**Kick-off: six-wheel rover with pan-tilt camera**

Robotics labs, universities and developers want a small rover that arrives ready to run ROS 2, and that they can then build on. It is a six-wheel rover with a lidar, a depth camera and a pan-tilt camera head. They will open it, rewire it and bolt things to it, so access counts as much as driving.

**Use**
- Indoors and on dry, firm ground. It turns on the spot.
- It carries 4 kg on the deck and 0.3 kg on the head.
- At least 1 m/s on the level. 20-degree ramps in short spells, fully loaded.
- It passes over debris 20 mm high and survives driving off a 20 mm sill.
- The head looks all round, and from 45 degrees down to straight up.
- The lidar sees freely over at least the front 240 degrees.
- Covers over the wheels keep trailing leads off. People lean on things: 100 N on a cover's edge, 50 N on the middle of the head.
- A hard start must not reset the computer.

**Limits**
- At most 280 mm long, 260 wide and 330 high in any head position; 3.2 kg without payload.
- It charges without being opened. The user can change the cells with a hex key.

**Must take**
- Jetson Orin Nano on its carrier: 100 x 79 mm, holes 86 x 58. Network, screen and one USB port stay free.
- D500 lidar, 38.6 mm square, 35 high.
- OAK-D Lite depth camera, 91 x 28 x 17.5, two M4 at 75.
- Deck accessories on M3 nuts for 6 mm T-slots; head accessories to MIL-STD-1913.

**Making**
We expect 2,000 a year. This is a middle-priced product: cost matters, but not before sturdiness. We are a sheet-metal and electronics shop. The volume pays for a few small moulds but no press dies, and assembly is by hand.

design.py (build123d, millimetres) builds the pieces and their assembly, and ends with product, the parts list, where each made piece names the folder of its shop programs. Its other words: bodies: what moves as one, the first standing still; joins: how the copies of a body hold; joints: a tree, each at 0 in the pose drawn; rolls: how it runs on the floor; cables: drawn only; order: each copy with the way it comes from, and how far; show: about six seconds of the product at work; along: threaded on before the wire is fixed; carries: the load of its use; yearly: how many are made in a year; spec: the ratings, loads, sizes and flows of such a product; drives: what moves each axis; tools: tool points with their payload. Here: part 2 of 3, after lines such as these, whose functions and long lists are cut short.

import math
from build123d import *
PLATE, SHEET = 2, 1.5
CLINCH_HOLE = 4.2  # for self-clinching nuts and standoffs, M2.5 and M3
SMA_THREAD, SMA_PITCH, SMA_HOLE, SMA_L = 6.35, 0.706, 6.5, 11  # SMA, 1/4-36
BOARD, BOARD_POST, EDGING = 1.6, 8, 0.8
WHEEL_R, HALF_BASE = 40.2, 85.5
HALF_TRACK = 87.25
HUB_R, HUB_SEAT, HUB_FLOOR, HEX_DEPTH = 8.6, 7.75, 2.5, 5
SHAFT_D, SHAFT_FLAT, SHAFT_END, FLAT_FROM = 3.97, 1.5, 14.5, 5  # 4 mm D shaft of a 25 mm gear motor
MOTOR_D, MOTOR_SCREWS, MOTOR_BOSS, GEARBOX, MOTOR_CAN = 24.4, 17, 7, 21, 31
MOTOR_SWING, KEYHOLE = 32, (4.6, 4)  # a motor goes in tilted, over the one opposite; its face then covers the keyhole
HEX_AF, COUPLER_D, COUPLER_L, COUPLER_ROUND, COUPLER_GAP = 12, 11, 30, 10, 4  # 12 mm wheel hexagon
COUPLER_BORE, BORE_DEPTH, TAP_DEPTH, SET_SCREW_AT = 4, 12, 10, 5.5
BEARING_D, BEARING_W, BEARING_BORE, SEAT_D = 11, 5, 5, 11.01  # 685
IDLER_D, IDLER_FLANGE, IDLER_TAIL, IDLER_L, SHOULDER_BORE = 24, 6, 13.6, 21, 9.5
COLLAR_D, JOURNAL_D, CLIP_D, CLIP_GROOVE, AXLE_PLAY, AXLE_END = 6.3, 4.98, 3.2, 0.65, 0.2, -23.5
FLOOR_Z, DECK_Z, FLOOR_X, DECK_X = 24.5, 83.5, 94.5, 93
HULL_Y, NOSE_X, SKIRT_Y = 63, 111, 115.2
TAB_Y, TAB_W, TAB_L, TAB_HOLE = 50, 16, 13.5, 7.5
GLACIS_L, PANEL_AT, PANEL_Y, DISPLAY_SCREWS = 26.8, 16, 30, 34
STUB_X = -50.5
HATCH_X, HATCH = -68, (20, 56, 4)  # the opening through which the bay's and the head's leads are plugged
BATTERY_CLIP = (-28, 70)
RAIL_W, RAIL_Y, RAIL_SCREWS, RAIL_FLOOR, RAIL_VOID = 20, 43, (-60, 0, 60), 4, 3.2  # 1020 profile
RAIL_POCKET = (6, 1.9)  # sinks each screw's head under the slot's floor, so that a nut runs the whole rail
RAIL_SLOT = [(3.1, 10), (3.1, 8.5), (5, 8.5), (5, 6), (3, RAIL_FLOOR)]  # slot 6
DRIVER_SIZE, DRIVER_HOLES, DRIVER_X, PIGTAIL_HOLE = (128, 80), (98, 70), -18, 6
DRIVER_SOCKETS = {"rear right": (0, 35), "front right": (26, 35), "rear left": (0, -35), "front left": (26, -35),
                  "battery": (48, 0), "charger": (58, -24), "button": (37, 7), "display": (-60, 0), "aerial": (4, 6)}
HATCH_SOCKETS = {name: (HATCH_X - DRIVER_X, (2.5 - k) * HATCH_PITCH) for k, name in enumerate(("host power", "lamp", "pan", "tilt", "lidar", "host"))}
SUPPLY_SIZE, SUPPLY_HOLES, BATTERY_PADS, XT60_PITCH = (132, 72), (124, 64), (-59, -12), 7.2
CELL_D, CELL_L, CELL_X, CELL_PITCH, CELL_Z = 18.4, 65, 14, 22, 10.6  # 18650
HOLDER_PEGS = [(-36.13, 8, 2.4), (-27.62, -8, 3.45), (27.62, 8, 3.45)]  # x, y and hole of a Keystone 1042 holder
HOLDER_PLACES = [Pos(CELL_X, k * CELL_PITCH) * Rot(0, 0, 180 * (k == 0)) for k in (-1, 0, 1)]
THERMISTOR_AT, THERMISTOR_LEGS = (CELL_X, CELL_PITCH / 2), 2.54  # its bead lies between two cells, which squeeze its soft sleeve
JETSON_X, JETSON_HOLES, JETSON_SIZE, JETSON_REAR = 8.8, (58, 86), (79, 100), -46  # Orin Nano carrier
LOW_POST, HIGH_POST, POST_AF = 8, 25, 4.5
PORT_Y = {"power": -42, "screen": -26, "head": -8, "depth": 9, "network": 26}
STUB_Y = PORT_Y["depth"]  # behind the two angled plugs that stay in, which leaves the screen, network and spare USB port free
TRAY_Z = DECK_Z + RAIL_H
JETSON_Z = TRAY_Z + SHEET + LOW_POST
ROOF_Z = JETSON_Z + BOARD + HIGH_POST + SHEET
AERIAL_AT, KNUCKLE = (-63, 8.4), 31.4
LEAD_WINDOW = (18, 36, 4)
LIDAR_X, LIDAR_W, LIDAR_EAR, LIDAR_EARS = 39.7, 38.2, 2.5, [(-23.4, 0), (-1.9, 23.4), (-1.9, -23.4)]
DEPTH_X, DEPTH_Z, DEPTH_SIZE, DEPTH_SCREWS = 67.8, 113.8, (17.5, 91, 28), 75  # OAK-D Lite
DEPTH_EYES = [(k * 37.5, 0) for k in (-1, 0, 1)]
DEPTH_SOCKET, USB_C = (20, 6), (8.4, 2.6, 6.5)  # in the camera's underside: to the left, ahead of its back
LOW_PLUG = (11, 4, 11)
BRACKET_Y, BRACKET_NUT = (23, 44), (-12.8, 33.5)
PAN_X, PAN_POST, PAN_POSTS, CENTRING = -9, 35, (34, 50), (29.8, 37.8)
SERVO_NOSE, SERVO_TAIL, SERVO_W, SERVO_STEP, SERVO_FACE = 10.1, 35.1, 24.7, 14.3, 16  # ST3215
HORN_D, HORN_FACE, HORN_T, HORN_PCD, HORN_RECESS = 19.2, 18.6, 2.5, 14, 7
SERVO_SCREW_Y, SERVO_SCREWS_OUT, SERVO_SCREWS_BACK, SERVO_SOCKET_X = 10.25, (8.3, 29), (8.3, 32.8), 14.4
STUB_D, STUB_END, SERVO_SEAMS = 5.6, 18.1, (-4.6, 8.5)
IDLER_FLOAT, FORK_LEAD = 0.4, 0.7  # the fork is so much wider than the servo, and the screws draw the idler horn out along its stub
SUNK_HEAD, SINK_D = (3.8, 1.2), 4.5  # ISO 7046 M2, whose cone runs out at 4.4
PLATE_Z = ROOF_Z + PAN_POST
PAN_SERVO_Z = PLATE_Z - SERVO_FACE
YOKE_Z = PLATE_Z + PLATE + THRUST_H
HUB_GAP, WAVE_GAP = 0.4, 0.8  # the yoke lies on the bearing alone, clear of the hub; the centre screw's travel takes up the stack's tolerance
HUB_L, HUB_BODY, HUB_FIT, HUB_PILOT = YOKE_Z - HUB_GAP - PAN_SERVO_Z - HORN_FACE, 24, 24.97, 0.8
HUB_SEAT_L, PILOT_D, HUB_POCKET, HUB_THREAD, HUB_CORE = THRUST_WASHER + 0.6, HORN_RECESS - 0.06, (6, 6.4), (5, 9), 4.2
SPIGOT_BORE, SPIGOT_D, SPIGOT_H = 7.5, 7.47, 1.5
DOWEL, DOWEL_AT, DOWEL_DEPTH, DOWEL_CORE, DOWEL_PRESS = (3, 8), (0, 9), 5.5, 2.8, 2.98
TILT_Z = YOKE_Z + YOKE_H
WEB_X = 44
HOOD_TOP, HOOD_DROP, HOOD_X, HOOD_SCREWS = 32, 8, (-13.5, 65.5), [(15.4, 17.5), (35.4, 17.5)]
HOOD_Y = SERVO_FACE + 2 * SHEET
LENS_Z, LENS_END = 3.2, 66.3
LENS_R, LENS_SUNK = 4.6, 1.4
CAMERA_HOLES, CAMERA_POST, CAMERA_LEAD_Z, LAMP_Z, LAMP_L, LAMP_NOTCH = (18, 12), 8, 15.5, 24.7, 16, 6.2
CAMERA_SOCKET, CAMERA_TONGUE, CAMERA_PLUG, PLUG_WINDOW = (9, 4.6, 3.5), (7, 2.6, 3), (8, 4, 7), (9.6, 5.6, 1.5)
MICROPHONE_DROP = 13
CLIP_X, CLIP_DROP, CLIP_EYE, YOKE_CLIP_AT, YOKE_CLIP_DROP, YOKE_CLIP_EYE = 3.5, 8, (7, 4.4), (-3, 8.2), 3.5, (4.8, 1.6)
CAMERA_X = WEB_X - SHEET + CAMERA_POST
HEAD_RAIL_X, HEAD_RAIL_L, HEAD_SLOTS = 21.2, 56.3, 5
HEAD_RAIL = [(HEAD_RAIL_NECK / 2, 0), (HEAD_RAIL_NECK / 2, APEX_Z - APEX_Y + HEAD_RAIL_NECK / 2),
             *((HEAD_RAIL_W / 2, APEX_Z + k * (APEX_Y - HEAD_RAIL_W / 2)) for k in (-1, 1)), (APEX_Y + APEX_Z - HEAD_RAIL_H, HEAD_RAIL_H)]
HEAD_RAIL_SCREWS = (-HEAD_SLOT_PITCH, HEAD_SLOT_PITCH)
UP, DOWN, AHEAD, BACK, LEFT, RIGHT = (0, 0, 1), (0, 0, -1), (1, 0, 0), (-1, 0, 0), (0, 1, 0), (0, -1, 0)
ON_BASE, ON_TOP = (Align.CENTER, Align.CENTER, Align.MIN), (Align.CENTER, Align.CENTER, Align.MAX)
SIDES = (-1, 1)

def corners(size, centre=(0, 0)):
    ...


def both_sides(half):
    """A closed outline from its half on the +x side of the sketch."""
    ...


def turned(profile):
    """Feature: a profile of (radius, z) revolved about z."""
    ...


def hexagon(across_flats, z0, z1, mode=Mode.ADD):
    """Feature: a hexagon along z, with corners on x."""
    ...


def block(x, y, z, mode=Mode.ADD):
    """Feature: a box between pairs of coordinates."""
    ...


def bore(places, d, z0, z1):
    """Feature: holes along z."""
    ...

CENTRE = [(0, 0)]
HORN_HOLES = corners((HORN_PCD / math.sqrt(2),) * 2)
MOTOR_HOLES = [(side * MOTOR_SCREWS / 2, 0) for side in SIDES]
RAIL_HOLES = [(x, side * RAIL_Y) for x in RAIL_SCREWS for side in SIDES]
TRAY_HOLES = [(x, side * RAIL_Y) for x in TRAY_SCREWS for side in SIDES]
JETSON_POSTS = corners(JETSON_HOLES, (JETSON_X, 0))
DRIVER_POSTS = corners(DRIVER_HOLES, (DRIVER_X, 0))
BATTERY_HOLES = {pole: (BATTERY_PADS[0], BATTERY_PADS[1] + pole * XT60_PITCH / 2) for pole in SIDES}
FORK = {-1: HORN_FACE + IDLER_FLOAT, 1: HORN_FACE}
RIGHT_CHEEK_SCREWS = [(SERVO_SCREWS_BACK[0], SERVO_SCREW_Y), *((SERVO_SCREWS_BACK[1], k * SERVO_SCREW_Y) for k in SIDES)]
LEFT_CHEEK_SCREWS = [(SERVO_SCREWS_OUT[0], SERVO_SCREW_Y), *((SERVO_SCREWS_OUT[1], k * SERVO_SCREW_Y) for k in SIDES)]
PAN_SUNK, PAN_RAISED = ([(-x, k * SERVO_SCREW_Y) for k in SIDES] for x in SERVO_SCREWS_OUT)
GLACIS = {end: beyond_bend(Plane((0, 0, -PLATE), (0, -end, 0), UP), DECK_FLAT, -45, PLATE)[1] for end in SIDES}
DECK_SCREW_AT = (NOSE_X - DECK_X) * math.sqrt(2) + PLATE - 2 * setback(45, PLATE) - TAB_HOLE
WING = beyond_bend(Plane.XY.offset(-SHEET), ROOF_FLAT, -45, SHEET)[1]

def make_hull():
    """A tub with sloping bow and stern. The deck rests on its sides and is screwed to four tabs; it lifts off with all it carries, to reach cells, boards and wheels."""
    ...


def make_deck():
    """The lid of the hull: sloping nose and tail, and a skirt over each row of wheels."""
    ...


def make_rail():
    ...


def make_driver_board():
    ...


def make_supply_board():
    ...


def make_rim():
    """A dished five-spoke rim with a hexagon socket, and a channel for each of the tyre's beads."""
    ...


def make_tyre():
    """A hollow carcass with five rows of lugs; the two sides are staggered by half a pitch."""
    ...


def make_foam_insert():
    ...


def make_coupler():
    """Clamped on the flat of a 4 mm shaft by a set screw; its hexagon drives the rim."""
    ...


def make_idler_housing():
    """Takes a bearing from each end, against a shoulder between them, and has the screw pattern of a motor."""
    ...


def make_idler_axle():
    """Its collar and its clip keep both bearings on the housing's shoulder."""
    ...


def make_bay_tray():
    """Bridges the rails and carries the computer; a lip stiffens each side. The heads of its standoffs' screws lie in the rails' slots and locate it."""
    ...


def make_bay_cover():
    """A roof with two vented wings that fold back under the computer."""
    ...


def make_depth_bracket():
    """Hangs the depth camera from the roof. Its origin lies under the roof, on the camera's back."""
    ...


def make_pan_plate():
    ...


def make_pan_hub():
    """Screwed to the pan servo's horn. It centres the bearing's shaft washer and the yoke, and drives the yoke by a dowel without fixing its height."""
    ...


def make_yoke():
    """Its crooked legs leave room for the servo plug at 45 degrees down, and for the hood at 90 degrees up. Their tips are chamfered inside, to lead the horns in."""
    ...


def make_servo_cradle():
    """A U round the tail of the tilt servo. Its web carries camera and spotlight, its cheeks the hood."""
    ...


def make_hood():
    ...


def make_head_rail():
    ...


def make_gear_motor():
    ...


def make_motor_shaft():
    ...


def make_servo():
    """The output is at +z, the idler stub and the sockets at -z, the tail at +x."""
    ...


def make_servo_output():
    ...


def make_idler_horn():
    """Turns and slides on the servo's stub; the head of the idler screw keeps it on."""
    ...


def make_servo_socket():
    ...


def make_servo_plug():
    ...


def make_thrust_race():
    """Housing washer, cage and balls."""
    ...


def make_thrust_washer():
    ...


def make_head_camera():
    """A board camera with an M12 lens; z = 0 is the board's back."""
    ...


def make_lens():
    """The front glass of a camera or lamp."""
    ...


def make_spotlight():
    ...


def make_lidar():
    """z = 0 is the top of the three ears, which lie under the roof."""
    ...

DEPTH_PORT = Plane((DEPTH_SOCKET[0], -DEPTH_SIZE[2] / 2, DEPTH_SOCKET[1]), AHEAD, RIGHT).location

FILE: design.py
def make_depth_camera():
    """z = 0 is its back; the two stereo lenses and the colour lens look along +z."""
    depth, width, height = DEPTH_SIZE
    with BuildPart() as camera:
        with BuildSketch():
            RectangleRounded(width - 1.6, height - 1.6, 4.2)
        with BuildSketch(Plane.XY.offset(depth - 1.8)):
            RectangleRounded(width, height, 5)
        loft()
        for inset, z0, z1 in ((0.8, depth - 1.8, depth - 1.3), (0, depth - 1.3, depth)):
            with BuildSketch(Plane.XY.offset(z0)):
                RectangleRounded(width - inset, height - inset, 5)
            extrude(amount=z1 - z0)
        bore(DEPTH_EYES, 2 * LENS_R, depth - LENS_SUNK, depth)
        bore([(k * DEPTH_SCREWS / 2, 0) for k in SIDES], 4, 0, 6.5)
        with Locations(DEPTH_PORT):
            Box(*USB_C, align=ON_TOP, mode=Mode.SUBTRACT)
    return camera.part


USB_Z, JACK_Z = (5.6, 13.4), 6
PLUG_GRIP = 0.04  # by which a plug spreads its socket's springs


def make_jetson_carrier():
    """The origin lies on the underside, between the four holes; the ports look to the rear."""
    rear = JETSON_REAR
    with BuildPart() as carrier:
        with BuildSketch():
            with Locations((rear, 0)):
                RectangleRounded(*JETSON_SIZE, 3, align=(Align.MIN, Align.CENTER))
        extrude(amount=BOARD)
        for port, width, depth, height in (("power", 9, 13, 10.5), ("screen", 17, 14, 8), ("head", 14.5, 17, 17), ("depth", 14.5, 17, 17), ("network", 16, 21, 15)):
            block((rear - 1, rear + depth), (PORT_Y[port] - width / 2, PORT_Y[port] + width / 2), (BOARD, height))
        for port in ("head", "depth"):
            for z in USB_Z:
                block((rear - 1, rear + 8), (PORT_Y[port] - 6, PORT_Y[port] + 6), (z - 2.25, z + 2.25), Mode.SUBTRACT)
        with Locations(Plane((rear - 1, PORT_Y["power"], JACK_Z), z_dir=AHEAD)):
            Cylinder(2.75, 9.5, align=ON_BASE, mode=Mode.SUBTRACT)
        block((-25, 25), (-48.5, -43.5), (BOARD, 4.2))  # 40-pin header
        block((-8, -2), (-36, 36), (BOARD, 7))  # module socket
        block((rear + 3, rear + 8), (-11, 11), (-3, 0))  # M.2 socket with the Wi-Fi card
        block((rear + 8, rear + 14), (-11, 11), (-1.5, 0))
        bore(corners(JETSON_HOLES), 2.75, 0, BOARD)
    return carrier.part


def make_jetson_module():
    """Module, heat sink and fan."""
    with BuildPart() as module:
        block((-8, 32), (-34.8, 34.8), (7, 8.2))
        block((-5, 31), (-29, 29), (8.2, 20.5))
        with Locations((13, 0, 20.5)):
            Cylinder(16, 6, align=ON_TOP, mode=Mode.SUBTRACT)
            Cylinder(7, 6, align=ON_TOP)
            with GridLocations(3, 46, 11, 2):
                Box(1.6, 12, 10, align=ON_TOP, mode=Mode.SUBTRACT)
    return module.part


def make_usb_plug(tongue, length):
    with BuildPart() as plug:
        Box(tongue[0], tongue[1] + PLUG_GRIP, tongue[2], align=ON_TOP)
        with BuildSketch():
            RectangleRounded(tongue[0] + 3, 7, 2)
        extrude(amount=length)
    return plug.part


def make_usb_c_plug():
    """A low angled plug; its lead leaves along -y."""
    width, height, length = LOW_PLUG
    with BuildPart() as plug:
        Box(USB_C[0], USB_C[1] + PLUG_GRIP, USB_C[2], align=ON_TOP)
        with BuildSketch():
            with Locations((0, 3 - length / 2)):
                RectangleRounded(width, length, 2)
        extrude(amount=height)
    return plug.part


def make_camera_plug():
    with BuildPart() as plug:
        Box(CAMERA_TONGUE[0], CAMERA_TONGUE[1] + PLUG_GRIP, CAMERA_TONGUE[2], align=ON_BASE)
        Box(*CAMERA_PLUG, align=ON_TOP)
    return plug.part


def make_barrel_plug():
    with BuildPart() as plug:
        turned([(0, -9.5), (2.75 + PLUG_GRIP / 2, -9.5), (2.75 + PLUG_GRIP / 2, 0), (4.2, 0), (4.2, 22), (2.8, 26), (2, 34), (0, 34)])
    return plug.part


AERIAL_SEAT = 5.5
AERIAL_THREAD = SMA_L - SHEET - AERIAL_SEAT  # the plug tightens on the socket's end


def make_aerial():
    """A whip, upright on the knuckle of its 45 degree foot; the origin is the knuckle."""
    foot_end = KNUCKLE - AERIAL_SEAT
    with BuildPart() as aerial:
        turned([(0, -4.6), (4.4, -4.6), (4.95, -4), (4.95, 55), (4.4, 74), (3.8, 83), (3, 89.5), (2.3, 94), (2.2, 129.3), (1.9, 129.6), (2.2, 129.9), (2.2, 134), (1.6, 135.4), (0, 136)])
        block((-2.7, 2.7), (3, 5), (-3.5, 4), Mode.SUBTRACT)
        with Locations(Plane((0, 0, 0), AHEAD, (0, -1, -1))):
            Cylinder(2.5, 8, align=ON_BASE)
            with Locations((0, 0, 6)):
                Cone(4.6, 5.2, foot_end - 6, align=ON_BASE)
            with Locations((0, 0, foot_end)):
                Cylinder(SMA_THREAD / 2, AERIAL_THREAD, align=ON_TOP, mode=Mode.SUBTRACT)
        Cylinder(1, 10.6, rotation=(0, 90, 0))
    return aerial.part


def make_stub_aerial():
    with BuildPart() as aerial:
        turned([(SMA_THREAD / 2, 0), (4.8, 0), (3.5, 30), (2.5, 32), (0, 32.7), (0, 6.5), (SMA_THREAD / 2, 6.5)])
    return aerial.part


def make_sma_socket():
    """A bulkhead socket; z = 0 is the inside of the panel."""
    with BuildPart() as socket:
        turned([(0, -7), (1.5, -7), (1.5, -2), (SMA_THREAD / 2, -2), (SMA_THREAD / 2, SMA_L), (0, SMA_L)])
        hexagon(8, -2, 0)
    return socket.part


def make_display():
    """0.91 inch OLED on its board, with two tapped spacers; z = 0 is the inside of the panel."""
    with BuildPart() as display:
        block((-20, 20), (-6.5, 6.5), (-4.2, -3))
        block((-14, 14), (-5.5, 5.5), (-3, -0.2))
        block((-5, 5), (-2, 2), (-9, -4.2))
        with Locations(*((k * DISPLAY_SCREWS / 2, 0) for k in SIDES)):
            Cylinder(2.2, 3, align=ON_TOP)
        bore([(k * DISPLAY_SCREWS / 2, 0) for k in SIDES], 2, -4.2, 0)
    return display.part


def make_power_button():
    with BuildPart() as button:
        turned([(0, 1.3), (4.4, 1.3), (4.4, 0.8), (4.8, 0.8), (4.8, 1.5), (6, 1.5), (7, 0.6), (7, 0), (6, 0), (6, -11), (5, -11), (5, -15), (0, -15)])
        with Locations((-2.5, 0, -15), (2.5, 0, -15)):
            Box(0.5, 2.4, 4, align=ON_TOP)
    return button.part


def make_charging_socket():
    with BuildPart() as jack:
        turned([(0, -13), (3.25, -13), (3.25, -8), (4, -8), (4, 0), (5, 0), (5, 2), (2.8, 2), (2.8, -7), (1, -7), (1, 0), (0, 0)])
    return jack.part


def make_edging(window, t):
    """A rubber channel round a window that leads pass."""
    with BuildPart() as edging:
        for z, height, lip in ((0, EDGING, 1.5), (-t, t, 0), (-t - EDGING, EDGING, 1.5)):
            with BuildSketch(Plane.XY.offset(z)):
                for grow, mode in ((lip, Mode.ADD), (-EDGING, Mode.SUBTRACT)):
                    RectangleRounded(window[0] + 2 * grow, window[1] + 2 * grow, window[2] + grow, mode=mode)
            extrude(amount=height)
    return edging.part


def make_cable_clip(eye, drop, pad):
    """Takes the pull of leads that run along x and snap in through its mouth; z = 0 is its adhesive pad."""
    with BuildPart() as clip:
        Box(*pad, 1.2, align=ON_TOP)
        with BuildSketch(Plane.YZ):
            Rectangle(3, drop, align=(Align.CENTER, Align.MAX))
            with Locations((0, -drop)):
                SlotOverall(eye[0] + 2.4, eye[1] + 2.4)
                SlotOverall(*eye, mode=Mode.SUBTRACT)
                Rectangle(0.4 * eye[0], eye[1] + 2.4, align=(Align.CENTER, Align.MAX), mode=Mode.SUBTRACT)
        extrude(amount=2, both=True)
    return clip.part


def make_thermistor():
    """z = 0 is the top of the board."""
    r = (CELL_PITCH - CELL_D) / 2 + 0.2
    with BuildPart() as thermistor:
        with Locations((0, 0, CELL_Z)):
            Cylinder(r, 5, rotation=(0, 90, 0))
        fillet(thermistor.edges().filter_by(GeomType.CIRCLE), 0.8)
        with Locations(*((k * THERMISTOR_LEGS / 2, 0, CELL_Z) for k in SIDES)):
            Cylinder(0.3, CELL_Z + BOARD + 1, align=ON_TOP)
    return thermistor.part


def make_cell():
    r = CELL_D / 2
    with BuildPart() as cell:
        turned([(0, 0), (r - 0.4, 0), (r, 0.5), (r, CELL_L - 1.7), (r - 0.4, CELL_L - 1.2), (3.3, CELL_L - 1.2), (3.3, CELL_L), (0, CELL_L)])
    return cell.part


def make_cell_holder():
    """An open trough with a sprung contact at each end; the cell lies along x, with its plus at -x."""
    with BuildPart() as holder:
        Box(77, 20.6, CELL_Z + 4.3, align=ON_BASE)
        Box(86, 5.5, 0.4, align=ON_BASE)  # solder tabs
        with Locations((0, 0, CELL_Z)):
            Cylinder(CELL_D / 2 + 0.15, CELL_L, rotation=(0, 90, 0), mode=Mode.SUBTRACT)
            Box(CELL_L, CELL_D - 0.8, 10, align=ON_BASE, mode=Mode.SUBTRACT)
            Box(30, 21, 10, mode=Mode.SUBTRACT)
        for x, y, d in HOLDER_PEGS:
            with Locations((x, y)):
                Cylinder(d / 2 - 0.1, BOARD, align=ON_TOP)
    return holder.part


# ================================================================ Standard parts

HEADS = {("ISO7380", 2.5): (4.7, 1.4), ("ISO7380", 3): (5.7, 1.65), ("ISO7380", 4): (7.6, 2.2), ("ISO7380", 5): (9.5, 2.75), ("ISO4762", 3): (5.5, 3), ("ISO7045", 2): (4, 1.6),
         ("wafer", 2.5): (5.5, 0.7), ("wafer", 3): (6.5, 0.8)}


def make_screw(kind, d, length):
    head_d, h = HEADS[kind, d]
    r, head = d / 2, head_d / 2
    crown = {"ISO7380": [(head, 0.15 * h), (0.9 * head, 0.42 * h), (0.68 * head, 0.76 * h), (0.42 * head, h)], "ISO4762": [(head, 0.9 * h), (0.91 * head, h)]}
    tip = [(0.76 * r, -length), (r, 0.12 * d - length)]
    with BuildPart() as screw:
        turned([(0, -length), *tip, (r, 0), (head, 0), *crown.get(kind, [(head, 0.45 * h), (0.85 * head, 0.8 * h), (0.6 * head, h)]), (0, h)])
        if kind in crown:
            hexagon(d * (0.83 if kind == "ISO4762" else 0.63), 0.42 * h, h, Mode.SUBTRACT)
        else:
            with Locations((0, 0, h)), PolarLocations(0, 2, 0, 180):
                Box(d, 0.5, 0.6 * h, align=ON_TOP, mode=Mode.SUBTRACT)
    return screw.part


def make_sunk_screw():
    """z = 0 is the face that it is sunk in."""
    head, root = SUNK_HEAD[0] / 2, 1 - SINK_D / 2
    top = root + SUNK_HEAD[1]
    with BuildPart() as screw:
        turned([(0, top - 6), (0.8, top - 6), (1, top - 5.8), (1, root), (head, root + head - 1), (head, top), (0, top)])
        with PolarLocations(0, 2, 0, 180):
            Box(1.9, 0.45, 0.7, align=ON_TOP, mode=Mode.SUBTRACT)
    return screw.part


def make_set_screw():
    with BuildPart() as screw:
        turned([(0, -4), (1.15, -4), (1.5, -3.64), (1.5, 0), (0, 0)])
        hexagon(1.5, -1.6, 0, Mode.SUBTRACT)
    return screw.part


def make_nut(d, across_flats, height):
    with BuildPart() as nut:
        hexagon(across_flats, 0, height)
        bore(CENTRE, d, 0, height)
    return nut.part


def make_stud_post():
    with BuildPart() as post:
        hexagon(POST_AF, 0, HIGH_POST)
        Cylinder(1.25, 6, align=ON_TOP)
        bore(CENTRE, 2.5, HIGH_POST - 7, HIGH_POST)
    return post.part


def make_ring(outside, inside, height):
    with BuildPart() as ring:
        turned([(inside / 2, 0), (outside / 2, 0), (outside / 2, height), (inside / 2, height)])
    return ring.part


def make_dowel():
    r, length = DOWEL[0] / 2, DOWEL[1]
    with BuildPart() as dowel:
        turned([(0, 0), (r - 0.3, 0), (r, 0.3), (r, length - 0.3), (r - 0.3, length), (0, length)])
    return dowel.part


def make_clinch_nut(d):
    with BuildPart() as nut:
        turned([(d / 2, -0.9), (CLINCH_HOLE / 2, -0.9), (CLINCH_HOLE / 2, 0), (3.15, 0), (3.15, 1.5), (d / 2, 1.5)])
    return nut.part


def make_slot_nut():
    """z = 0 bears under the rail's lips."""
    with BuildPart() as nut:
        with BuildSketch(Plane.YZ):
            Polygon(*both_sides([(2.9, 1), (2.9, 0), (4.5, 0), (4.5, -2), (3.5, -3)]), align=None)
        extrude(amount=3.5, both=True)
        bore(CENTRE, 3, -3, 1)
    return nut.part


def make_e_clip():
    with BuildPart() as clip:
        with BuildSketch():
            Circle(3.5)
            Circle(CLIP_D / 2, mode=Mode.SUBTRACT)
            Polygon((0, -1.3), (4, -1.6), (4, 1.6), (0, 1.3), align=None, mode=Mode.SUBTRACT)
        extrude(amount=0.6)
    return clip.part


# ================================================================ Places

def at(point, axis=UP, x=None):
    return Plane(point, x_dir=x, z_dir=axis).location


def level(places, z, axis=UP):
    return [at((x, y, z), axis, AHEAD) for x, y in places]


def spot(place, *point):
    return tuple((place * Pos(*point)).position)


# Axle: x, side, and the angle at which a spoke stands
WHEELS = {"rear right": (-HALF_BASE, -1, 245), "rear left": (-HALF_BASE, 1, 245), "front right": (HALF_BASE, -1, 245), "front left": (HALF_BASE, 1, 245),
          "middle right": (0, -1, 287), "middle left": (0, 1, 270)}
WALL_Y = HULL_Y - PLATE
MOUNTS = [at((x, side * WALL_Y, WHEEL_R), (0, side, 0), (-side, 0, 0)) for x, side, _ in WHEELS.values()]
SHAFTS = [at((x, side * WALL_Y, WHEEL_R), (0, side, 0), (math.cos(math.radians(a)), 0, math.sin(math.radians(a)))) for x, side, a in WHEELS.values()]
RIMS = [shaft * Pos(0, 0, HALF_TRACK - WALL_Y) for shaft in SHAFTS]
BEARING_Z = (-BEARING_W, -IDLER_L)
DECK, ROOF = Pos(0, 0, DECK_Z), Pos(0, 0, ROOF_Z)
DECK_SCREWS = [DECK * GLACIS[end].location * Pos(side * TAB_Y, DECK_SCREW_AT) for end in SIDES for side in SIDES]
PANEL = DECK * GLACIS[-1].location * Pos(0, PANEL_AT)
BUTTON, JACK = PANEL * Pos(-PANEL_Y, 0, PLATE), PANEL * Pos(PANEL_Y, 0, PLATE)
SUPPLY = Pos(0, 0, FLOOR_Z + BOARD_POST)
HOLDERS = [SUPPLY * Pos(0, 0, BOARD) * place for place in HOLDER_PLACES]
DRIVER = at((DRIVER_X, 0, DECK_Z - BOARD_POST), DOWN, AHEAD)
JETSON = Pos(JETSON_X, 0, JETSON_Z)
PORT_X = JETSON_X + JETSON_REAR - 1
WINGS = [ROOF * WING.location * Pos(*AERIAL_AT)]
WINGS.insert(0, at((AERIAL_AT[0], -WINGS[0].position.Y, WINGS[0].position.Z), (0, -1, 1), AHEAD))
STUB = Pos(STUB_X, STUB_Y, DECK_Z - PLATE)
DEPTH = at((DEPTH_X, 0, DEPTH_Z), AHEAD, LEFT)
BRACKET_NUTS = [(DEPTH_X + BRACKET_NUT[0], side * BRACKET_NUT[1]) for side in SIDES]
PAN_PLACE, YOKE, HEAD = Pos(PAN_X, 0, PLATE_Z), Pos(PAN_X, 0, YOKE_Z), Pos(PAN_X, 0, TILT_Z)
SERVOS = [at((PAN_X, 0, PAN_SERVO_Z), UP, BACK), at((PAN_X, 0, TILT_Z), LEFT, AHEAD)]
SERVO_PLUGS = [servo * Pos(SERVO_SOCKET_X, 5, -SERVO_FACE) for servo in SERVOS]
CAMERA = HEAD * at((CAMERA_X, 0, LENS_Z), AHEAD, LEFT)
LAMP = HEAD * at((WEB_X, 0, LAMP_Z), AHEAD, LEFT)
CLIP = HEAD * Pos(CLIP_X, 0, HOOD_TOP - SHEET)
HULL_CLIP = at((BATTERY_CLIP[0], -WALL_Y, BATTERY_CLIP[1]), RIGHT, AHEAD)
YOKE_CLIP = YOKE * at((YOKE_CLIP_AT[0], -FORK[-1], YOKE_CLIP_AT[1]), RIGHT, AHEAD)
MICROPHONE = CAMERA * Pos(0, -MICROPHONE_DROP, BOARD)
CAMERA_PORT = CAMERA * Pos(0, CAMERA_LEAD_Z - LENS_Z, -CAMERA_SOCKET[2])
HUB = YOKE * Pos(0, 0, -HUB_GAP - HUB_L)
ANGLED_PLUG = 7.5
ANGLED_PLUGS = [at((PORT_X, PORT_Y["depth"], JETSON_Z + z), BACK, LEFT) for z in reversed(USB_Z)]

if __name__ == "__main__":
    m2x5, m2x6 = make_screw("ISO7045", 2, 5), make_screw("ISO7045", 2, 6)
    m25x4, m25x5, m3x4, m3x6, m3x8, m4x6, m4x10, m5x8 = (make_screw("ISO7380", d, length) for d, length in ((2.5, 4), (2.5, 5), (3, 4), (3, 6), (3, 8), (4, 6), (4, 10), (5, 8)))
    cap_m3x3, cap_m3x8, wafer_m25x6, wafer_m3x5 = make_screw("ISO4762", 3, 3), make_screw("ISO4762", 3, 8), make_screw("wafer", 2.5, 6), make_screw("wafer", 3, 5)
    sunk, set_screw, slot_nut, e_clip = make_sunk_screw(), make_set_screw(), make_slot_nut(), make_e_clip()
    clinch_nut, small_clinch_nut, m25_nut = make_clinch_nut(3), make_clinch_nut(2.5), make_nut(2.5, 5, 2)
    cable_clip, angled_plug = make_cable_clip(CLIP_EYE, CLIP_DROP, (8, 14)), make_usb_plug((12, 4.5, 9), ANGLED_PLUG)
    board_post, low_post, high_post, pan_post = make_ring(CLINCH_HOLE, 2.5, BOARD_POST), make_nut(2.5, POST_AF, LOW_POST), make_stud_post(), make_nut(3, 4.7, PAN_POST)
    inner_ring, outer_ring = make_ring(6.9, BEARING_BORE, BEARING_W), make_ring(BEARING_D, 6.94, BEARING_W)
    motor, shaft, housing, axle, coupler = make_gear_motor(), make_motor_shaft(), make_idler_housing(), make_idler_axle(), make_coupler()
    rim, tyre, foam, rail, cell, holder = make_rim(), make_tyre(), make_foam_insert(), make_rail(), make_cell(), make_cell_holder()
    servo, output, servo_socket, servo_plug = make_servo(), make_servo_output(), make_servo_socket(), make_servo_plug()
    aerial, sma_socket, sma_nut, lens = make_aerial(), make_sma_socket(), make_nut(SMA_THREAD, 8, 2), make_lens()
    assembly = Compound(children=[
        Pos(0, 0, FLOOR_Z) * make_hull(),  # Hull-1
        *[place * Pos(0, 0, -PLATE) * Rot(180, 0, 0) * clinch_nut for place in DECK_SCREWS],  # Hull nut
        *[place * board_post for place in level(corners(SUPPLY_HOLES), FLOOR_Z)],  # Hull standoff
        *[place * motor for place in MOUNTS[:4]],  # Gear motor
        *[place * shaft for place in SHAFTS[:4]],  # Motor shaft
        *[place * housing for place in MOUNTS[4:]],  # Idler housing
        *[place * Pos(0, 0, z) * outer_ring for place in MOUNTS[4:] for z in BEARING_Z],  # Bearing outer ring
        *[place * Pos(0, 0, z) * inner_ring for place in SHAFTS[4:] for z in BEARING_Z],  # Bearing inner ring
        *[place * axle for place in SHAFTS[4:]],  # Idler axle

        *[place * Pos(0, 0, -IDLER_L - AXLE_PLAY - CLIP_GROOVE) * e_clip for place in SHAFTS[4:]],  # Axle clip
        *[place * Pos(x, y, PLATE) * m3x6 for place in MOUNTS for x, y in MOTOR_HOLES],  # Mount screw
        *[place * Pos(0, 0, COUPLER_GAP) * coupler for place in SHAFTS],  # Coupler
        *[place * at((0, SHAFT_FLAT + 4, COUPLER_GAP + SET_SCREW_AT), LEFT) * set_screw for place in SHAFTS],  # Set screw
        *[place * rim for place in RIMS],  # Rim
        *[place * tyre for place in RIMS],  # Tyre
        *[place * foam for place in RIMS],  # Foam insert
        *[place * Pos(0, 0, HUB_SEAT + HUB_FLOOR) * m4x10 for place in RIMS],  # Wheel screw
        SUPPLY * make_supply_board(),  # Supply board-1
        *[place * holder for place in HOLDERS],  # Cell holder
        *[place * at((CELL_L / 2, 0, CELL_Z), BACK) * cell for place in HOLDERS],  # Cell
        SUPPLY * Pos(*THERMISTOR_AT, BOARD) * make_thermistor(),  # Thermistor-1
        *[SUPPLY * place * m25x5 for place in level(corners(SUPPLY_HOLES), BOARD)],  # Supply screw
        DECK * make_deck(),  # Deck-1
        *[place * clinch_nut for place in level(RAIL_HOLES, DECK_Z - PLATE, DOWN)],  # Deck nut
        *[place * board_post for place in level(DRIVER_POSTS, DECK_Z, DOWN)],  # Deck standoff
        DRIVER * make_driver_board(),  # Driver board-1
        *[DRIVER * place * m25x5 for place in level(corners(DRIVER_HOLES), BOARD)],  # Driver screw
        PANEL * make_display(),  # Display-1
        *[PANEL * Pos(k * DISPLAY_SCREWS / 2, 0, PLATE) * m2x5 for k in SIDES],  # Display screw
        BUTTON * make_power_button(),  # Power button-1
        BUTTON * Pos(0, 0, -PLATE - 2.5) * make_nut(12, 14, 2.5),  # Button nut-1
        JACK * make_charging_socket(),  # Charging socket-1
        JACK * Pos(0, 0, -PLATE - 4) * make_nut(8, 13, 4),  # Socket nut-1
        Pos(HATCH_X, 0, DECK_Z) * make_edging(HATCH, PLATE),  # Grommet-1
        *[place * sma_socket for place in (STUB, *WINGS)],  # SMA socket
        *[place * Pos(0, 0, t) * sma_nut for place, t in zip((STUB, *WINGS), (PLATE, SHEET, SHEET))],  # SMA nut
        STUB * Pos(0, 0, PLATE + 2.5) * make_stub_aerial(),  # Stub aerial-1
        *[place * Pos(0, 0, PLATE) * m3x6 for place in DECK_SCREWS],  # Deck screw
        *[Pos(0, side * RAIL_Y, DECK_Z) * rail for side in SIDES],  # Rail
        *[place * m3x6 for place in level(RAIL_HOLES, DECK_Z + RAIL_FLOOR - RAIL_POCKET[1])],  # Rail screw
        *[place * slot_nut for place in level(TRAY_HOLES, DECK_Z + RAIL_SLOT[1][1])],  # Slot nut
        Pos(0, 0, TRAY_Z) * make_bay_tray(),  # Bay tray-1
        *[place * low_post for place in level(JETSON_POSTS, TRAY_Z + SHEET)],  # Tray standoff
        *[place * m25x4 for place in level(JETSON_POSTS, TRAY_Z, DOWN)],  # Standoff screw
        *[place * m3x6 for place in level(TRAY_HOLES, TRAY_Z + SHEET)],  # Tray screw
        JETSON * make_jetson_carrier(),  # Jetson carrier-1
        JETSON * make_jetson_module(),  # Jetson module-1
        *[place * high_post for place in level(JETSON_POSTS, JETSON_Z + BOARD)],  # Cover post
        at((PORT_X, PORT_Y["power"], JETSON_Z + JACK_Z), BACK) * make_barrel_plug(),  # Barrel plug-1
        at((PORT_X, PORT_Y["head"], JETSON_Z + USB_Z[0]), BACK, LEFT) * make_usb_plug((12, 4.5, 9), 22),  # Head USB plug-1
        *[place * angled_plug for place in ANGLED_PLUGS],  # Angled USB plug
        ROOF * make_bay_cover(),  # Bay cover-1
        Pos(PAN_X - SERVO_SOCKET_X, 0, ROOF_Z) * make_edging(LEAD_WINDOW, SHEET),  # Edging-1
        *[place * wafer_m25x6 for place in level(JETSON_POSTS, ROOF_Z)],  # Cover screw
        Pos(LIDAR_X, 0, ROOF_Z - SHEET) * make_lidar(),  # Lidar-1
        *[Pos(LIDAR_X + x, y, ROOF_Z) * wafer_m25x6 for x, y in LIDAR_EARS],  # Lidar screw
        *[at((LIDAR_X + x, y, ROOF_Z - SHEET - LIDAR_EAR), DOWN) * m25_nut for x, y in LIDAR_EARS],  # Lidar nut
        Pos(DEPTH_X, 0, ROOF_Z - SHEET) * make_depth_bracket(),  # Depth bracket-1
        *[place * clinch_nut for place in level(BRACKET_NUTS, ROOF_Z - 2 * SHEET, DOWN)],  # Bracket nut
        *[place * wafer_m3x5 for place in level(BRACKET_NUTS, ROOF_Z)],  # Bracket screw
        DEPTH * make_depth_camera(),  # Depth camera-1
        *[DEPTH * place * lens for place in level(DEPTH_EYES, DEPTH_SIZE[0] - LENS_SUNK)],  # Depth lens
        *[DEPTH * Pos(k * DEPTH_SCREWS / 2, 0, -SHEET) * Rot(180, 0, 0) * m4x6 for k in SIDES],  # Depth camera screw
        DEPTH * DEPTH_PORT * make_usb_c_plug(),  # USB-C plug-1
        *[at(spot(wing, 0, 0, SHEET + KNUCKLE), UP, (side, 0, 0)) * aerial for wing, side in zip(WINGS, SIDES)],  # Aerial
        *[place * pan_post for place in level(corners(PAN_POSTS, (PAN_X, 0)), ROOF_Z)],  # Pan post
        *[place * m3x8 for place in level(corners(PAN_POSTS, (PAN_X, 0)), ROOF_Z - SHEET, DOWN)],  # Post screw
        PAN_PLACE * make_pan_plate(),  # Pan plate-1
        *[PAN_PLACE * place * cap_m3x8 for place in level(corners(PAN_POSTS), PLATE)],  # Plate screw
        *[PAN_PLACE * place * cap_m3x3 for place in level(corners(CENTRING), PLATE)],  # Centring screw
        *[PAN_PLACE * place * m2x6 for place in level(PAN_RAISED, PLATE)],  # Pan servo screw
        *[PAN_PLACE * place * sunk for place in level(PAN_SUNK, PLATE)],  # Pan sunk screw
        *[place * servo for place in SERVOS],  # Servo
        *[place * output for place in SERVOS],  # Servo output
        *[place * servo_socket for place in SERVOS],  # Servo socket
        *[place * servo_plug for place in SERVO_PLUGS],  # Servo plug
        SERVOS[1] * Pos(0, 0, -IDLER_FLOAT) * make_idler_horn(),  # Idler horn-1
        SERVOS[1] * at((0, 0, -STUB_END), DOWN) * wafer_m3x5,  # Idler screw-1
        PAN_PLACE * Pos(0, 0, PLATE) * make_thrust_race(),  # Thrust race-1
        PAN_PLACE * Pos(0, 0, PLATE) * make_thrust_washer(),  # Thrust washer-1
        HUB * make_pan_hub(),  # Pan hub-1
        HUB * Pos(*DOWEL_AT, HUB_L - DOWEL_DEPTH) * make_dowel(),  # Hub dowel-1
        *[HUB * place * m3x6 for place in level(HORN_HOLES, HUB_L - HUB_POCKET[1])],  # Hub screw
        YOKE * make_yoke(),  # Yoke-1
        YOKE * Pos(0, 0, SHEET) * make_ring(10, 5.3, 0.5),  # Hub washer-1
        YOKE * Pos(0, 0, SHEET + WAVE_GAP) * m5x8,  # Preload screw-1
        YOKE_CLIP * make_cable_clip(YOKE_CLIP_EYE, YOKE_CLIP_DROP, (10, 10)),  # Yoke clip-1
        *[HEAD * at((x, side * (FORK[side] + SHEET), z), (0, side, 0)) * m3x4 for side in SIDES for x, z in HORN_HOLES],  # Horn screw
        HEAD * make_servo_cradle(),  # Servo cradle-1
        *[HEAD * at((x, side * SERVO_FACE, z), (0, -side, 0)) * small_clinch_nut for side in SIDES for x, z in HOOD_SCREWS],  # Cradle nut
        *[HEAD * at((x, side * (SERVO_FACE + SHEET), z), (0, side, 0)) * sunk for side, screws in zip(SIDES, (RIGHT_CHEEK_SCREWS, LEFT_CHEEK_SCREWS)) for x, z in screws],  # Cradle screw
        *[CAMERA * place * board_post for place in level(corners(CAMERA_HOLES), -CAMERA_POST)],  # Camera standoff
        CAMERA * make_head_camera(),  # Head camera-1
        CAMERA * Pos(0, 0, LENS_END - CAMERA_X - LENS_SUNK) * lens,  # Head lens-1
        *[CAMERA * place * m25x5 for place in level(corners(CAMERA_HOLES), BOARD)],  # Camera screw
        CAMERA_PORT * make_camera_plug(),  # Camera plug-1
        MICROPHONE * make_ring(4, 0.8, 1.5),  # Microphone-1
        LAMP * make_spotlight(),  # Spotlight-1
        LAMP * Pos(0, 0, LAMP_L - LENS_SUNK) * lens,  # Spotlight lens-1
        LAMP * Pos(0, 0, -SHEET - 3) * make_nut(6, 10, 3),  # Spotlight nut-1
        HEAD * make_hood(),  # Hood-1
        *[place * cable_clip for place in (CLIP, HULL_CLIP)],  # Cable clip
        *[HEAD * at((x, side * HOOD_Y, z), (0, side, 0)) * m25x5 for side in SIDES for x, z in HOOD_SCREWS],  # Hood screw
        HEAD * Pos(HEAD_RAIL_X, 0, HOOD_TOP) * make_head_rail(),  # Head rail-1
        *[HEAD * at((HEAD_RAIL_X + x, 0, HOOD_TOP - SHEET), DOWN) * m3x6 for x in HEAD_RAIL_SCREWS],  # Head rail screw
    ])


# ================================================================ Product

def copies(name, *numbers):
    """One number: the copies 1 to n. Two: from, to."""
    return [f"{name}-{k}" for k in range(numbers[0] if len(numbers) > 1 else 1, numbers[-1] + 1)]


def put(names, way=None, travel=15, **more):
    return {"put": [names] if isinstance(names, str) else names, **({"from": list(way), "travel": travel} if way else {}), **more}


def way_of(place, sign=1):
    return tuple(sign * Plane(place).z_dir)


def made(folder, material, finish):
    return {"folder": folder, "material": material, "finish": finish}


def bought(name, finish, material, grams, *threads):
    return {"bought": name, "finish": finish, "material": material, "grams": grams, **({"threads": [t for group in threads for t in group]} if threads else {})}


def thread(d, pitch, z0, z1, places=CENTRE, male=False):
    return [{"male": male, "d": d, "pitch": pitch, "from": [x, y, z0], "to": [x, y, z1]} for x, y in places]


def lead(d, finish, start, end, *points):
    """A cable that leaves its first point along start and arrives along end; a point is (x, y, z) on the chassis, or (x, y, z, body)."""
    path = [Vector(*p[:3]) for p in points]
    ways = [Vector(start), *((b - a).normalized() + (c - b).normalized() for a, b, c in zip(path, path[1:], path[2:])), Vector(end)]
    return {"d": d, "finish": finish, "through": [[p[3] if len(p) > 3 else "chassis", list(p[:3]), list(way.normalized())] for p, way in zip(points, ways)]}


def driver_socket(name, height=7):
    return spot(DRIVER, *DRIVER_SOCKETS[name], BOARD + height)


def to_driver(name, height):
    """The last two points of a lead that comes from the rear, under the driver board, and rises into a socket."""
    x, y, z = driver_socket(name, height)
    return (x - 8, y, z - 7), (x, y, z)


def hatch_socket(name):
    return spot(DRIVER, *HATCH_SOCKETS[name], -6)


def to_hatch(name, y):
    """A lead's way down beside the stub aerial, and back between the rails into its socket."""
    end = hatch_socket(name)
    return (STUB_X, y, 114), (STUB_X, y, 99), (STUB_X - 7, (3 * y + end[1]) / 4, 92), (end[0] + 3.5, (y + 5 * end[1]) / 6, 89.5), end


GREY, ALLOY, BLACK, RUBBER = "#3a3a3d anodised aluminium", "aluminium 5052-H32", "#171718 plastic", "black rubber"
SCREWS = {"ISO7380 M3x6": ("Mount screw", "Deck screw", "Tray screw", "Head rail screw", "Rail screw", "Hub screw"), "ISO7380 M3x8": ("Post screw",), "ISO7380 M2.5x4": ("Standoff screw",),
          "ISO7380 M2.5x5": ("Supply screw", "Driver screw", "Camera screw", "Hood screw"), "ISO7045 M2x5": ("Display screw",), "ISO7045 M2x6": ("Pan servo screw",),
          "ISO7380 M3x4": ("Horn screw",), "ISO7380 M5x8": ("Preload screw",), "ISO7380 M4x6": ("Depth camera screw",), "ISO7380 M4x10": ("Wheel screw",),
          "ISO4762 M3x8": ("Plate screw",), "ISO4762 M3x3": ("Centring screw",), "ISO4026 M3x4": ("Set screw",)}
STANDARD = {"CLINCH M3": ("Hull nut", "Deck nut", "Bracket nut"), "STANDOFF M2.5x8": ("Hull standoff", "Deck standoff", "Camera standoff"),
            "BEARING 685": ("Bearing outer ring", "Bearing inner ring"), "DIN6799 3.2": ("Axle clip",), "CELL 18650": ("Cell",), "JACK 5.5x2.1": ("Charging socket",),
            "ISO4035 M8x1": ("Socket nut",), "CLINCH M2.5": ("Cradle nut",), "ISO4032 M2.5": ("Lidar nut",),
            "DIN137 M5": ("Hub washer",), "ISO2338 3x8": ("Hub dowel",)}
MOTOR = "gear motor 25 mm, 12 V 5 W, 30:1, 333 rpm, with Hall encoder and a soldered XH lead"
SERVO = "serial bus servo ST3215, 12 V, 2.9 N m, 345:1, with magnetic encoder"
THRUST, COMPUTER = "thrust ball bearing 51105", "Jetson Orin Nano computer with carrier and fan, 9 to 20 V 15 W"
STEREO, WIDE_ANGLE = "stereo camera OAK-D Lite, USB 5 V 3 W", "USB board camera 5 MP with 160 degree M12 lens, 5 V 1 W"
SPOTLIGHT = "LED spotlight 12 V 1.5 W, M6 stem"
SUNK = bought("countersunk screw ISO 7046 M2x6", "blackened steel", "steel", 0.2, thread(2, 0.4, -1.25, -6.05, male=True))
WAFER = bought("wafer-head screw M2.5x6", "blackened steel", "steel", 0.3, thread(2.5, 0.45, 0, -6, male=True))
WAFER_M3 = bought("wafer-head screw M3x5", "blackened steel", "steel", 0.4, thread(3, 0.5, 0, -5, male=True))
PRESSED = {"Hull-1": [*copies("Hull nut", 4), *copies("Hull standoff", 4)], "Deck-1": [*copies("Deck nut", 6), *copies("Deck standoff", 4)],
            "Pan hub-1": ["Hub dowel-1"], "Depth bracket-1": copies("Bracket nut", 2), "Servo cradle-1": [*copies("Camera standoff", 4), *copies("Cradle nut", 4)]}
PLUGGED = {"Jetson carrier-1": ["Barrel plug-1", "Head USB plug-1", *copies("Angled USB plug", 2)], "Depth camera-1": ["USB-C plug-1"], "Head camera-1": ["Camera plug-1"],
           "Servo socket-1": ["Servo plug-1"], "Servo socket-2": ["Servo plug-2"]}


def wheel_body(k):
    inner = [f"Motor shaft-{k}"] if k <= 4 else [f"Idler axle-{k - 4}", f"Axle clip-{k - 4}", *copies("Bearing inner ring", 2 * k - 9, 2 * k - 8)]
    return [*inner, *(f"{name}-{k}" for name in ("Coupler", "Set screw", "Rim", "Tyre", "Foam insert", "Wheel screw"))]


def axle_steps(k):
    """A motor or an idler unit goes in from inside the hull; its coupler from outside."""
    out, inward, n = way_of(MOUNTS[k - 1]), way_of(MOUNTS[k - 1], -1), k - 4
    if k <= 4:
        swing = Axis(spot(MOUNTS[k - 1], 0, MOTOR_D / 2, 0), Vector(inward).cross(Vector(UP)))
        tilted = Vector(inward).rotate(Axis((0, 0, 0), swing.direction), MOTOR_SWING)
        steps = [put([f"Gear motor-{k}", f"Motor shaft-{k}"], turn={"at": list(swing.position), "axis": list(swing.direction), "angle": MOTOR_SWING}, path=[list(tilted * 16), [0, 0, 45]])]
    else:
        steps = [{"group": f"idler {n}", "steps": [
            put(f"Idler housing-{n}"), *(put([f"Bearing outer ring-{b}", f"Bearing inner ring-{b}"], way) for b, way in ((2 * n - 1, out), (2 * n, inward))),
            put(f"Idler axle-{n}", out, 28), put(f"Axle clip-{n}", -Plane(SHAFTS[k - 1]).x_dir, 18)]},
            put(f"@idler {n}", path=[list(Vector(inward) * 15), [0, 0, 60]])]
    return [*steps, put(copies("Mount screw", 2 * k - 1, 2 * k), out), put(f"Coupler-{k}", out), put(f"Set screw-{k}", Plane(SHAFTS[k - 1]).y_dir, 8)]


def wheel_steps(k):
    out, inward = way_of(MOUNTS[k - 1]), way_of(MOUNTS[k - 1], -1)
    return [{"group": f"wheel {k}", "steps": [put(f"Tyre-{k}"), put(f"Foam insert-{k}", out, 45), put(f"Rim-{k}", out, 45)]},
            put(f"@wheel {k}", out, 35), put(f"Wheel screw-{k}", out, 25)]


def motor_lead(name):
    x, side, _ = WHEELS[name]
    end, (sx, sy, sz) = math.copysign(1, x), driver_socket(name)
    loop = [(end * along, side * y, z) for along, y, z in ((79, 5, 61.5), (69.5, 12, 53.5), (69, 30, 43), (64, 47, 35), (46, 55, 31), (24, 55, 34), (19, 55, 47), (32, 55, 56), (54, 55, 52),
                                                          (59, 47, 47), (50, 41, 47))]
    return lead(1.4, RUBBER, UP, UP, (x, side * 3.7, WHEEL_R + 15), *loop, (sx + end * 9, sy + side * 3, sz - 9), (sx, sy, sz))


def battery_wire(pole, finish):
    """pole: 1 for plus, -1 for minus."""
    x, y, z = spot(SUPPLY, *BATTERY_HOLES[pole], BOARD)
    clip, (px, py, pz) = spot(HULL_CLIP, 0, pole * 1.75, -CLIP_DROP), spot(DRIVER, DRIVER_SOCKETS["battery"][0] + 8, -pole * XT60_PITCH / 2, BOARD + 4.2)
    return lead(3.4, finish, UP, BACK, (x, y, z), (x, y - 6, 52 + 2 * pole), (x + 8, -42, 66 + 2 * pole), (clip[0] - 7, *clip[1:]), clip, (45, *clip[1:]), (76 + 2 * pole, -43 - pole, pz + pole),
                (90 + 2.5 * pole, -20, pz), (76, py - 1, pz), (px + 16, py, pz), (px, py, pz))


def aerial_lead(wing, side):
    loop = [(x, side * y, z) for x, y, z in ((-58.5, 47.5, 115), (-40.5, 56.5, 114.5), (-19.5, 58.5, 117), (-16, 56, 112), (-20, 53.5, 108), (-37.5, 54, 107.5), (-42, 47, 103.8), (-42, 14, 103.5))]
    return lead(1.1, RUBBER, way_of(wing, -1), AHEAD, spot(wing, 0, 0, -7), *loop, (PORT_X + 4, side * 6, JETSON_Z - 1.5))


TAIL_OUT, TAIL_IN, NOSE_OUT = way_of(PANEL), way_of(PANEL, -1), way_of(DECK_SCREWS[-1])

product = {
    "name": "Six-wheel ROS rover with pan-tilt camera",
    "yearly": 2000,
    "pieces": {
        "Hull": made("hull", ALLOY, GREY), "Deck": made("deck", ALLOY, GREY), "Bay tray": made("bay_tray", ALLOY, GREY), "Bay cover": made("bay_cover", ALLOY, GREY),
        "Depth bracket": made("depth_bracket", ALLOY, GREY), "Pan plate": made("pan_plate", ALLOY, GREY), "Yoke": made("yoke", ALLOY, GREY),
        "Servo cradle": made("servo_cradle", ALLOY, GREY), "Hood": made("hood", ALLOY, GREY),
        "Rail": made("rail", "aluminium 6063-T6", "#262628 anodised aluminium"), "Head rail": made("head_rail", "aluminium 6063-T6", "#262628 anodised aluminium"),
        "Rim": made("rim", "PA6", BLACK), "Tyre": made("tyre", "rubber NR", RUBBER),
        "Foam insert": made("foam_insert", "foam", "grey foam"), "Coupler": made("coupler", "brass C360", "brass"),
        "Idler housing": made("idler_housing", "aluminium 6061-T6", "aluminium"),
        "Pan hub": {**made("pan_hub", "aluminium 6061-T6", "aluminium"), "threads": thread(HUB_THREAD[0], 0.8, HUB_L + SPIGOT_H, HUB_L + SPIGOT_H - HUB_THREAD[1])},
        "Idler axle": made("idler_axle", "alloy steel 42CrMo4", "zinc steel"),  # the bar comes quenched and tempered, 42CrMo4+QT with a yield of 900 MPa
        "Driver board": made("driver_board", "FR4", "black plastic"), "Supply board": made("supply_board", "FR4", "blue plastic"),
        "Gear motor": bought(MOTOR, "zinc steel", "steel", 92, thread(3, 0.5, 0, -5.5, MOTOR_HOLES)), "Motor shaft": bought(MOTOR, "steel", "steel", 3),
        "Servo": bought(SERVO, BLACK, "PA6-GF30", 54, thread(2, 0.4, SERVO_FACE, SERVO_FACE - 6, [(x, k * SERVO_SCREW_Y) for x in SERVO_SCREWS_OUT for k in SIDES]),
                        thread(2, 0.4, -SERVO_FACE, 6 - SERVO_FACE, [(x, k * SERVO_SCREW_Y) for x in SERVO_SCREWS_BACK for k in SIDES]), thread(3, 0.5, -STUB_END, 6.5 - STUB_END)),
        "Servo output": bought(SERVO, "aluminium", "steel", 4, thread(3, 0.5, HORN_FACE, HORN_FACE - HORN_T, HORN_HOLES)),
        "Idler horn": bought(SERVO, "aluminium", "aluminium", 2, thread(3, 0.5, -HORN_FACE, HORN_T - HORN_FACE, HORN_HOLES)),
        "Servo socket": bought(SERVO, "#cfc8a2 plastic", "PA6", 0.5), "Servo plug": bought("keyed plug 5264, 3 poles", "white plastic", "PA6", 0.3),
        "Thrust race": bought(THRUST, "chrome", "steel", 35), "Thrust washer": bought(THRUST, "chrome", "steel", 21),
        "Jetson carrier": bought(COMPUTER, "#2a2f2c plastic", "FR4", 70), "Jetson module": bought(COMPUTER, BLACK, "aluminium", 80),
        "Lidar": bought("lidar D500, 360 degrees, 5 V 1.5 W", BLACK, "PC", 45),
        "Depth camera": bought(STEREO, BLACK, "aluminium", 60, thread(4, 0.7, 0, 6.5, [(k * DEPTH_SCREWS / 2, 0) for k in SIDES])),
        "Head camera": bought(WIDE_ANGLE, BLACK, "FR4", 12),
        "Depth lens": bought(STEREO, "#1c2742 plastic", "glass", 0.2), "Head lens": bought(WIDE_ANGLE, "#1c2742 plastic", "glass", 0.2), "Spotlight lens": bought(SPOTLIGHT, "clear", "glass", 0.2),
        "Microphone": bought("electret microphone capsule 4 x 1.5", "brass", "brass", 0.1), "Thermistor": bought("NTC thermistor 103AT, 10 kohm, in a silicone sleeve", RUBBER, "silicone", 0.1),
        "Spotlight": bought(SPOTLIGHT, "#2c2c2e paint", "aluminium", 4, thread(6, 0.75, 0, -6, male=True)),
        "Spotlight nut": bought("panel nut M6 x 0.75", "zinc steel", "steel", 1, thread(6, 0.75, 0, 3)),
        "Display": bought("OLED display 0.91 inch, I2C, 3.3 V", BLACK, "FR4", 3, thread(2, 0.4, 0, -4.2, [(k * DISPLAY_SCREWS / 2, 0) for k in SIDES])),
        "Power button": bought("latching push switch 12 mm, 24 V 2 A", "stainless steel", "stainless steel", 7, thread(12, 0.75, 0, -11, male=True)),
        "Button nut": bought("panel nut M12 x 0.75", "stainless steel", "stainless steel", 1, thread(12, 0.75, 0, 2.5)),
        "Cell holder": bought("holder for one 18650 cell, surface mount", BLACK, "PA6", 6), "Grommet": bought("rubber edge channel for 2 mm sheet", RUBBER, "rubber", 1),
        "Edging": bought("rubber edge channel for 1.5 mm sheet", RUBBER, "rubber", 0.6), "Cable clip": bought("self-adhesive snap-in cable clip", BLACK, "PA6", 0.4),
        "Yoke clip": bought("self-adhesive snap-in clip for flat cable", BLACK, "PA6", 0.2), "Camera plug": bought("keyed plug 1.25 mm, 4 poles, in a sleeve", BLACK, "PA6", 0.3),
        "Aerial": {**bought("hinged Wi-Fi aerial with SMA plug", BLACK, "TPE", 15), "threads": [
            {"male": False, "d": SMA_THREAD, "pitch": SMA_PITCH, "from": list(Vector(0, -1, -1).normalized() * (KNUCKLE - AERIAL_SEAT)),
             "to": list(Vector(0, -1, -1).normalized() * (KNUCKLE - AERIAL_SEAT - AERIAL_THREAD))}]},
        "Stub aerial": bought("stub aerial 2.4 GHz with SMA plug", BLACK, "TPE", 4, thread(SMA_THREAD, SMA_PITCH, 0, 6.5)),
        "SMA socket": bought("SMA bulkhead socket with pigtail", "brass", "brass", 3, thread(SMA_THREAD, SMA_PITCH, 0, SMA_L, male=True)),
        "SMA nut": bought("SMA nut 1/4-36", "brass", "brass", 0.4, thread(SMA_THREAD, SMA_PITCH, 0, 2)),
        "Barrel plug": bought("barrel plug 5.5 x 2.5", BLACK, "PVC", 4), "Head USB plug": bought("USB-A plug", BLACK, "PVC", 5),
        "Angled USB plug": bought("angled USB-A plug", BLACK, "PVC", 4), "USB-C plug": bought("angled USB-C plug", BLACK, "PVC", 2),
        "Cover post": bought("hexagon spacer M2.5 x 25, male-female", "zinc steel", "steel", 3, thread(2.5, 0.45, 0, -6, male=True), thread(2.5, 0.45, HIGH_POST, HIGH_POST - 7)),
        "Tray standoff": bought("hexagon spacer M2.5 x 8, female", "zinc steel", "steel", 0.8, thread(2.5, 0.45, 0, LOW_POST)),
        "Pan post": bought("hexagon spacer M3 x 35, female", "chrome", "brass", 4, thread(3, 0.5, 0, PAN_POST)),
        "Slot nut": bought("T-slot nut M3 for slot 6", "zinc steel", "steel", 1.5, thread(3, 0.5, 1, -3)), "Pan sunk screw": SUNK, "Cradle screw": SUNK,
        "Cover screw": WAFER, "Lidar screw": WAFER, "Bracket screw": WAFER_M3, "Idler screw": WAFER_M3,
        **{name: {"bought": size, "finish": "blackened steel"} for size, names in SCREWS.items() for name in names},
        **{name: {"bought": size} for size, names in STANDARD.items() for name in names},
    },
    "bodies": {
        "chassis": ["Hull-1"],
        **{name: wheel_body(k) for k, name in enumerate(WHEELS, 1)},
        "yoke": ["Yoke-1", "Pan hub-1", "Thrust washer-1", *copies("Servo output", 2), "Idler horn-1", "Hub dowel-1", "Hub washer-1", "Preload screw-1", "Yoke clip-1",
                 *copies("Hub screw", 4), *copies("Horn screw", 8)],
        "head": ["Servo cradle-1", "Servo-2", "Servo socket-2", "Servo plug-2", *copies("Cradle screw", 6), *copies("Camera standoff", 4), "Head camera-1", *copies("Camera screw", 4),
                 "Camera plug-1", "Idler screw-1", "Head lens-1", "Microphone-1", "Spotlight-1", "Spotlight lens-1", "Spotlight nut-1", "Hood-1", "Cable clip-1",
                 *copies("Cradle nut", 4), *copies("Hood screw", 4), "Head rail-1", *copies("Head rail screw", 2)],
    },
    "joins": [
        *([name, host, "press"] for host, names in PRESSED.items() for name in names),
        *([name, host, "press"] for host, names in PLUGGED.items() for name in names),  # the sockets' contact springs hold the plugs
        *([f"{screw}-{k}", f"Coupler-{k}", "glue"] for screw in ("Set screw", "Wheel screw") for k in range(1, 7)),  # medium thread locker
        ["Spotlight nut-1", "Spotlight-1", "glue"],  # thread locker; the mount, hub, horn and standoff screws and the cover posts take it too
        ["Preload screw-1", "Pan hub-1", "glue"],  # locked once its wave washer gives 30 N, which holds the bearing shut against 0.50 N m; head and payload ask 0.22
        *([f"Tyre-{k}", f"Rim-{k}", "glue"] for k in range(1, 7)),
        *([name, "Supply board-1", "solder"] for name in (*copies("Cell holder", 3), "Thermistor-1")),
        *([f"Cell-{k}", f"Cell holder-{k}", "snap"] for k in (1, 2, 3)),
        ["Head lens-1", "Head camera-1", "glue"], ["Spotlight lens-1", "Spotlight-1", "glue"], ["Microphone-1", "Head camera-1", "glue"],
        ["Cable clip-1", "Hood-1", "glue"], ["Cable clip-2", "Hull-1", "glue"], ["Yoke clip-1", "Yoke-1", "glue"],
        ["Grommet-1", "Deck-1", "snap"], ["Edging-1", "Bay cover-1", "snap"],
    ],
    "joints": [
        *({"name": f"{name} wheel", "type": "hinge", "on": "chassis", "moves": name, "at": [x, side * HULL_Y, WHEEL_R], "axis": LEFT} for name, (x, side, _) in WHEELS.items()),
        {"name": "pan", "type": "hinge", "on": "chassis", "moves": "yoke", "at": [PAN_X, 0, PLATE_Z], "axis": UP, "range": [-180, 180]},
        {"name": "tilt", "type": "hinge", "on": "yoke", "moves": "head", "at": [PAN_X, 0, TILT_Z], "axis": RIGHT, "range": [-45, 90]},
    ],
    "drives": [
        *({"joint": f"{name} wheel", "by": [f"Gear motor-{k}", f"Motor shaft-{k}"], "rated": 0.17, "peak": 0.5, "speed": 1860} for k, name in enumerate(list(WHEELS)[:4], 1)),
        *({"joint": name, "by": [f"Servo-{k}", f"Servo output-{k}"], "rated": 0.98, "peak": 2.9, "speed": 270} for k, name in ((1, "pan"), (2, "tilt"))),
    ],
    "rolls": {"along": AHEAD, "wheels": [[f"{name} wheel", f"Tyre-{k}"] for k, name in enumerate(WHEELS, 1)]},

    "tools": [{"on": "Head rail-1", "at": spot(HEAD, HEAD_RAIL_X, 0, HOOD_TOP + HEAD_RAIL[-1][1]), "payload_kg": 0.3}],
    "carries": [{"on": copies("Rail", 2), "newtons": 40}],
    # Rails
    #   battery, 9 to 12.6 V, 17.4 A at the most: three 20 A cells, protection that trips at 23 A, 20 A blade fuse; two AWG 14 wires, soldered to the supply board, with an XT60 plug (30 A)
    #   switched battery rail: two transistors on the driver board, one of them against reversal; the power button works their gates (0.1 mA), and so cuts every drive
    #   15 V 1.3 A: step-up converter, good down to 7 V, so that a hard start doesn't reset the Jetson
    #   5 V 3 A: step-down converter, for the lidar and the 3.3 V regulator
    #   3.3 V 0.8 A: ESP32, USB bridge, inertial sensor, current monitor, encoders, display
    #   USB 5 V: from the Jetson, for both cameras
    # Loads, with their draw from the battery; each fuse named here resets itself
    #   four gear motors, 0.85 A at the rated torque and 2.3 A stalled: each has its DRV8871 bridge (3.6 A, held to 2.4 A in a reversal), 1.1 A fuse, XH socket (3 A) and flat lead of
    #   pan and tilt servo, 2.7 A stalled: each has its 3 A fuse, 5267 socket (3 A) and flat lead of 3 x AWG 22, on one half-duplex bus
    #   Jetson with its cameras, 2.4 A: 3 A fuse, "host power" socket, 2 x AWG 22 to its barrel plug; a USB lead to the "host" socket gives it one port to the ESP32 and one to the lidar
    #   spotlight, 0.13 A: 0.35 A fuse, low-side transistor, "lamp" socket, 2 x AWG 24
    #   lidar and logic, 0.3 A: 0.5 A fuse, "lidar" socket, 4 x AWG 28.  Display: I2C, "display" socket
    #   charger, 12.6 V 2 A: 2 x AWG 22 to an electronic fuse that limits at 2.2 A and blocks a reversed plug or one over 13.5 V
    # The loops behind the head bow sideways, for half a turn of pan each way, and so does the one beside the yoke, for the whole tilt
    "cables": [
        *(motor_lead(name) for name in list(WHEELS)[:4]),
        battery_wire(1, "red rubber"), battery_wire(-1, RUBBER),
        lead(1, RUBBER, AHEAD, UP, spot(BUTTON, 0, 0, -19), (-80, -28, 58), (-72, -16, 64), (-55, -3, 63), (-10, -7, 61), *to_driver("button", 4.5)),
        lead(1.5, "red rubber", TAIL_IN, UP, spot(JACK, 0, 0, -13), (-86, 29, 58), (-70, 26, 60), (-10, 24, 59), *to_driver("charger", 7)),
        lead(1, RUBBER, AHEAD, UP, spot(PANEL, 0, 0, -9), (-92, 0, 63), *to_driver("display", 4.5)),
        lead(1.1, RUBBER, DOWN, UP, spot(STUB, 0, 0, -7), (-45, 7, 65), (-33, 0, 63), *to_driver("aerial", 3.2)),
        lead(1.5, "#8c1f2a rubber", DOWN, DOWN, (PORT_X - 33.5, PORT_Y["power"], JETSON_Z + JACK_Z - 2), (-73.5, -37, 100), (-69.5, -26, 93.5), hatch_socket("host power")),
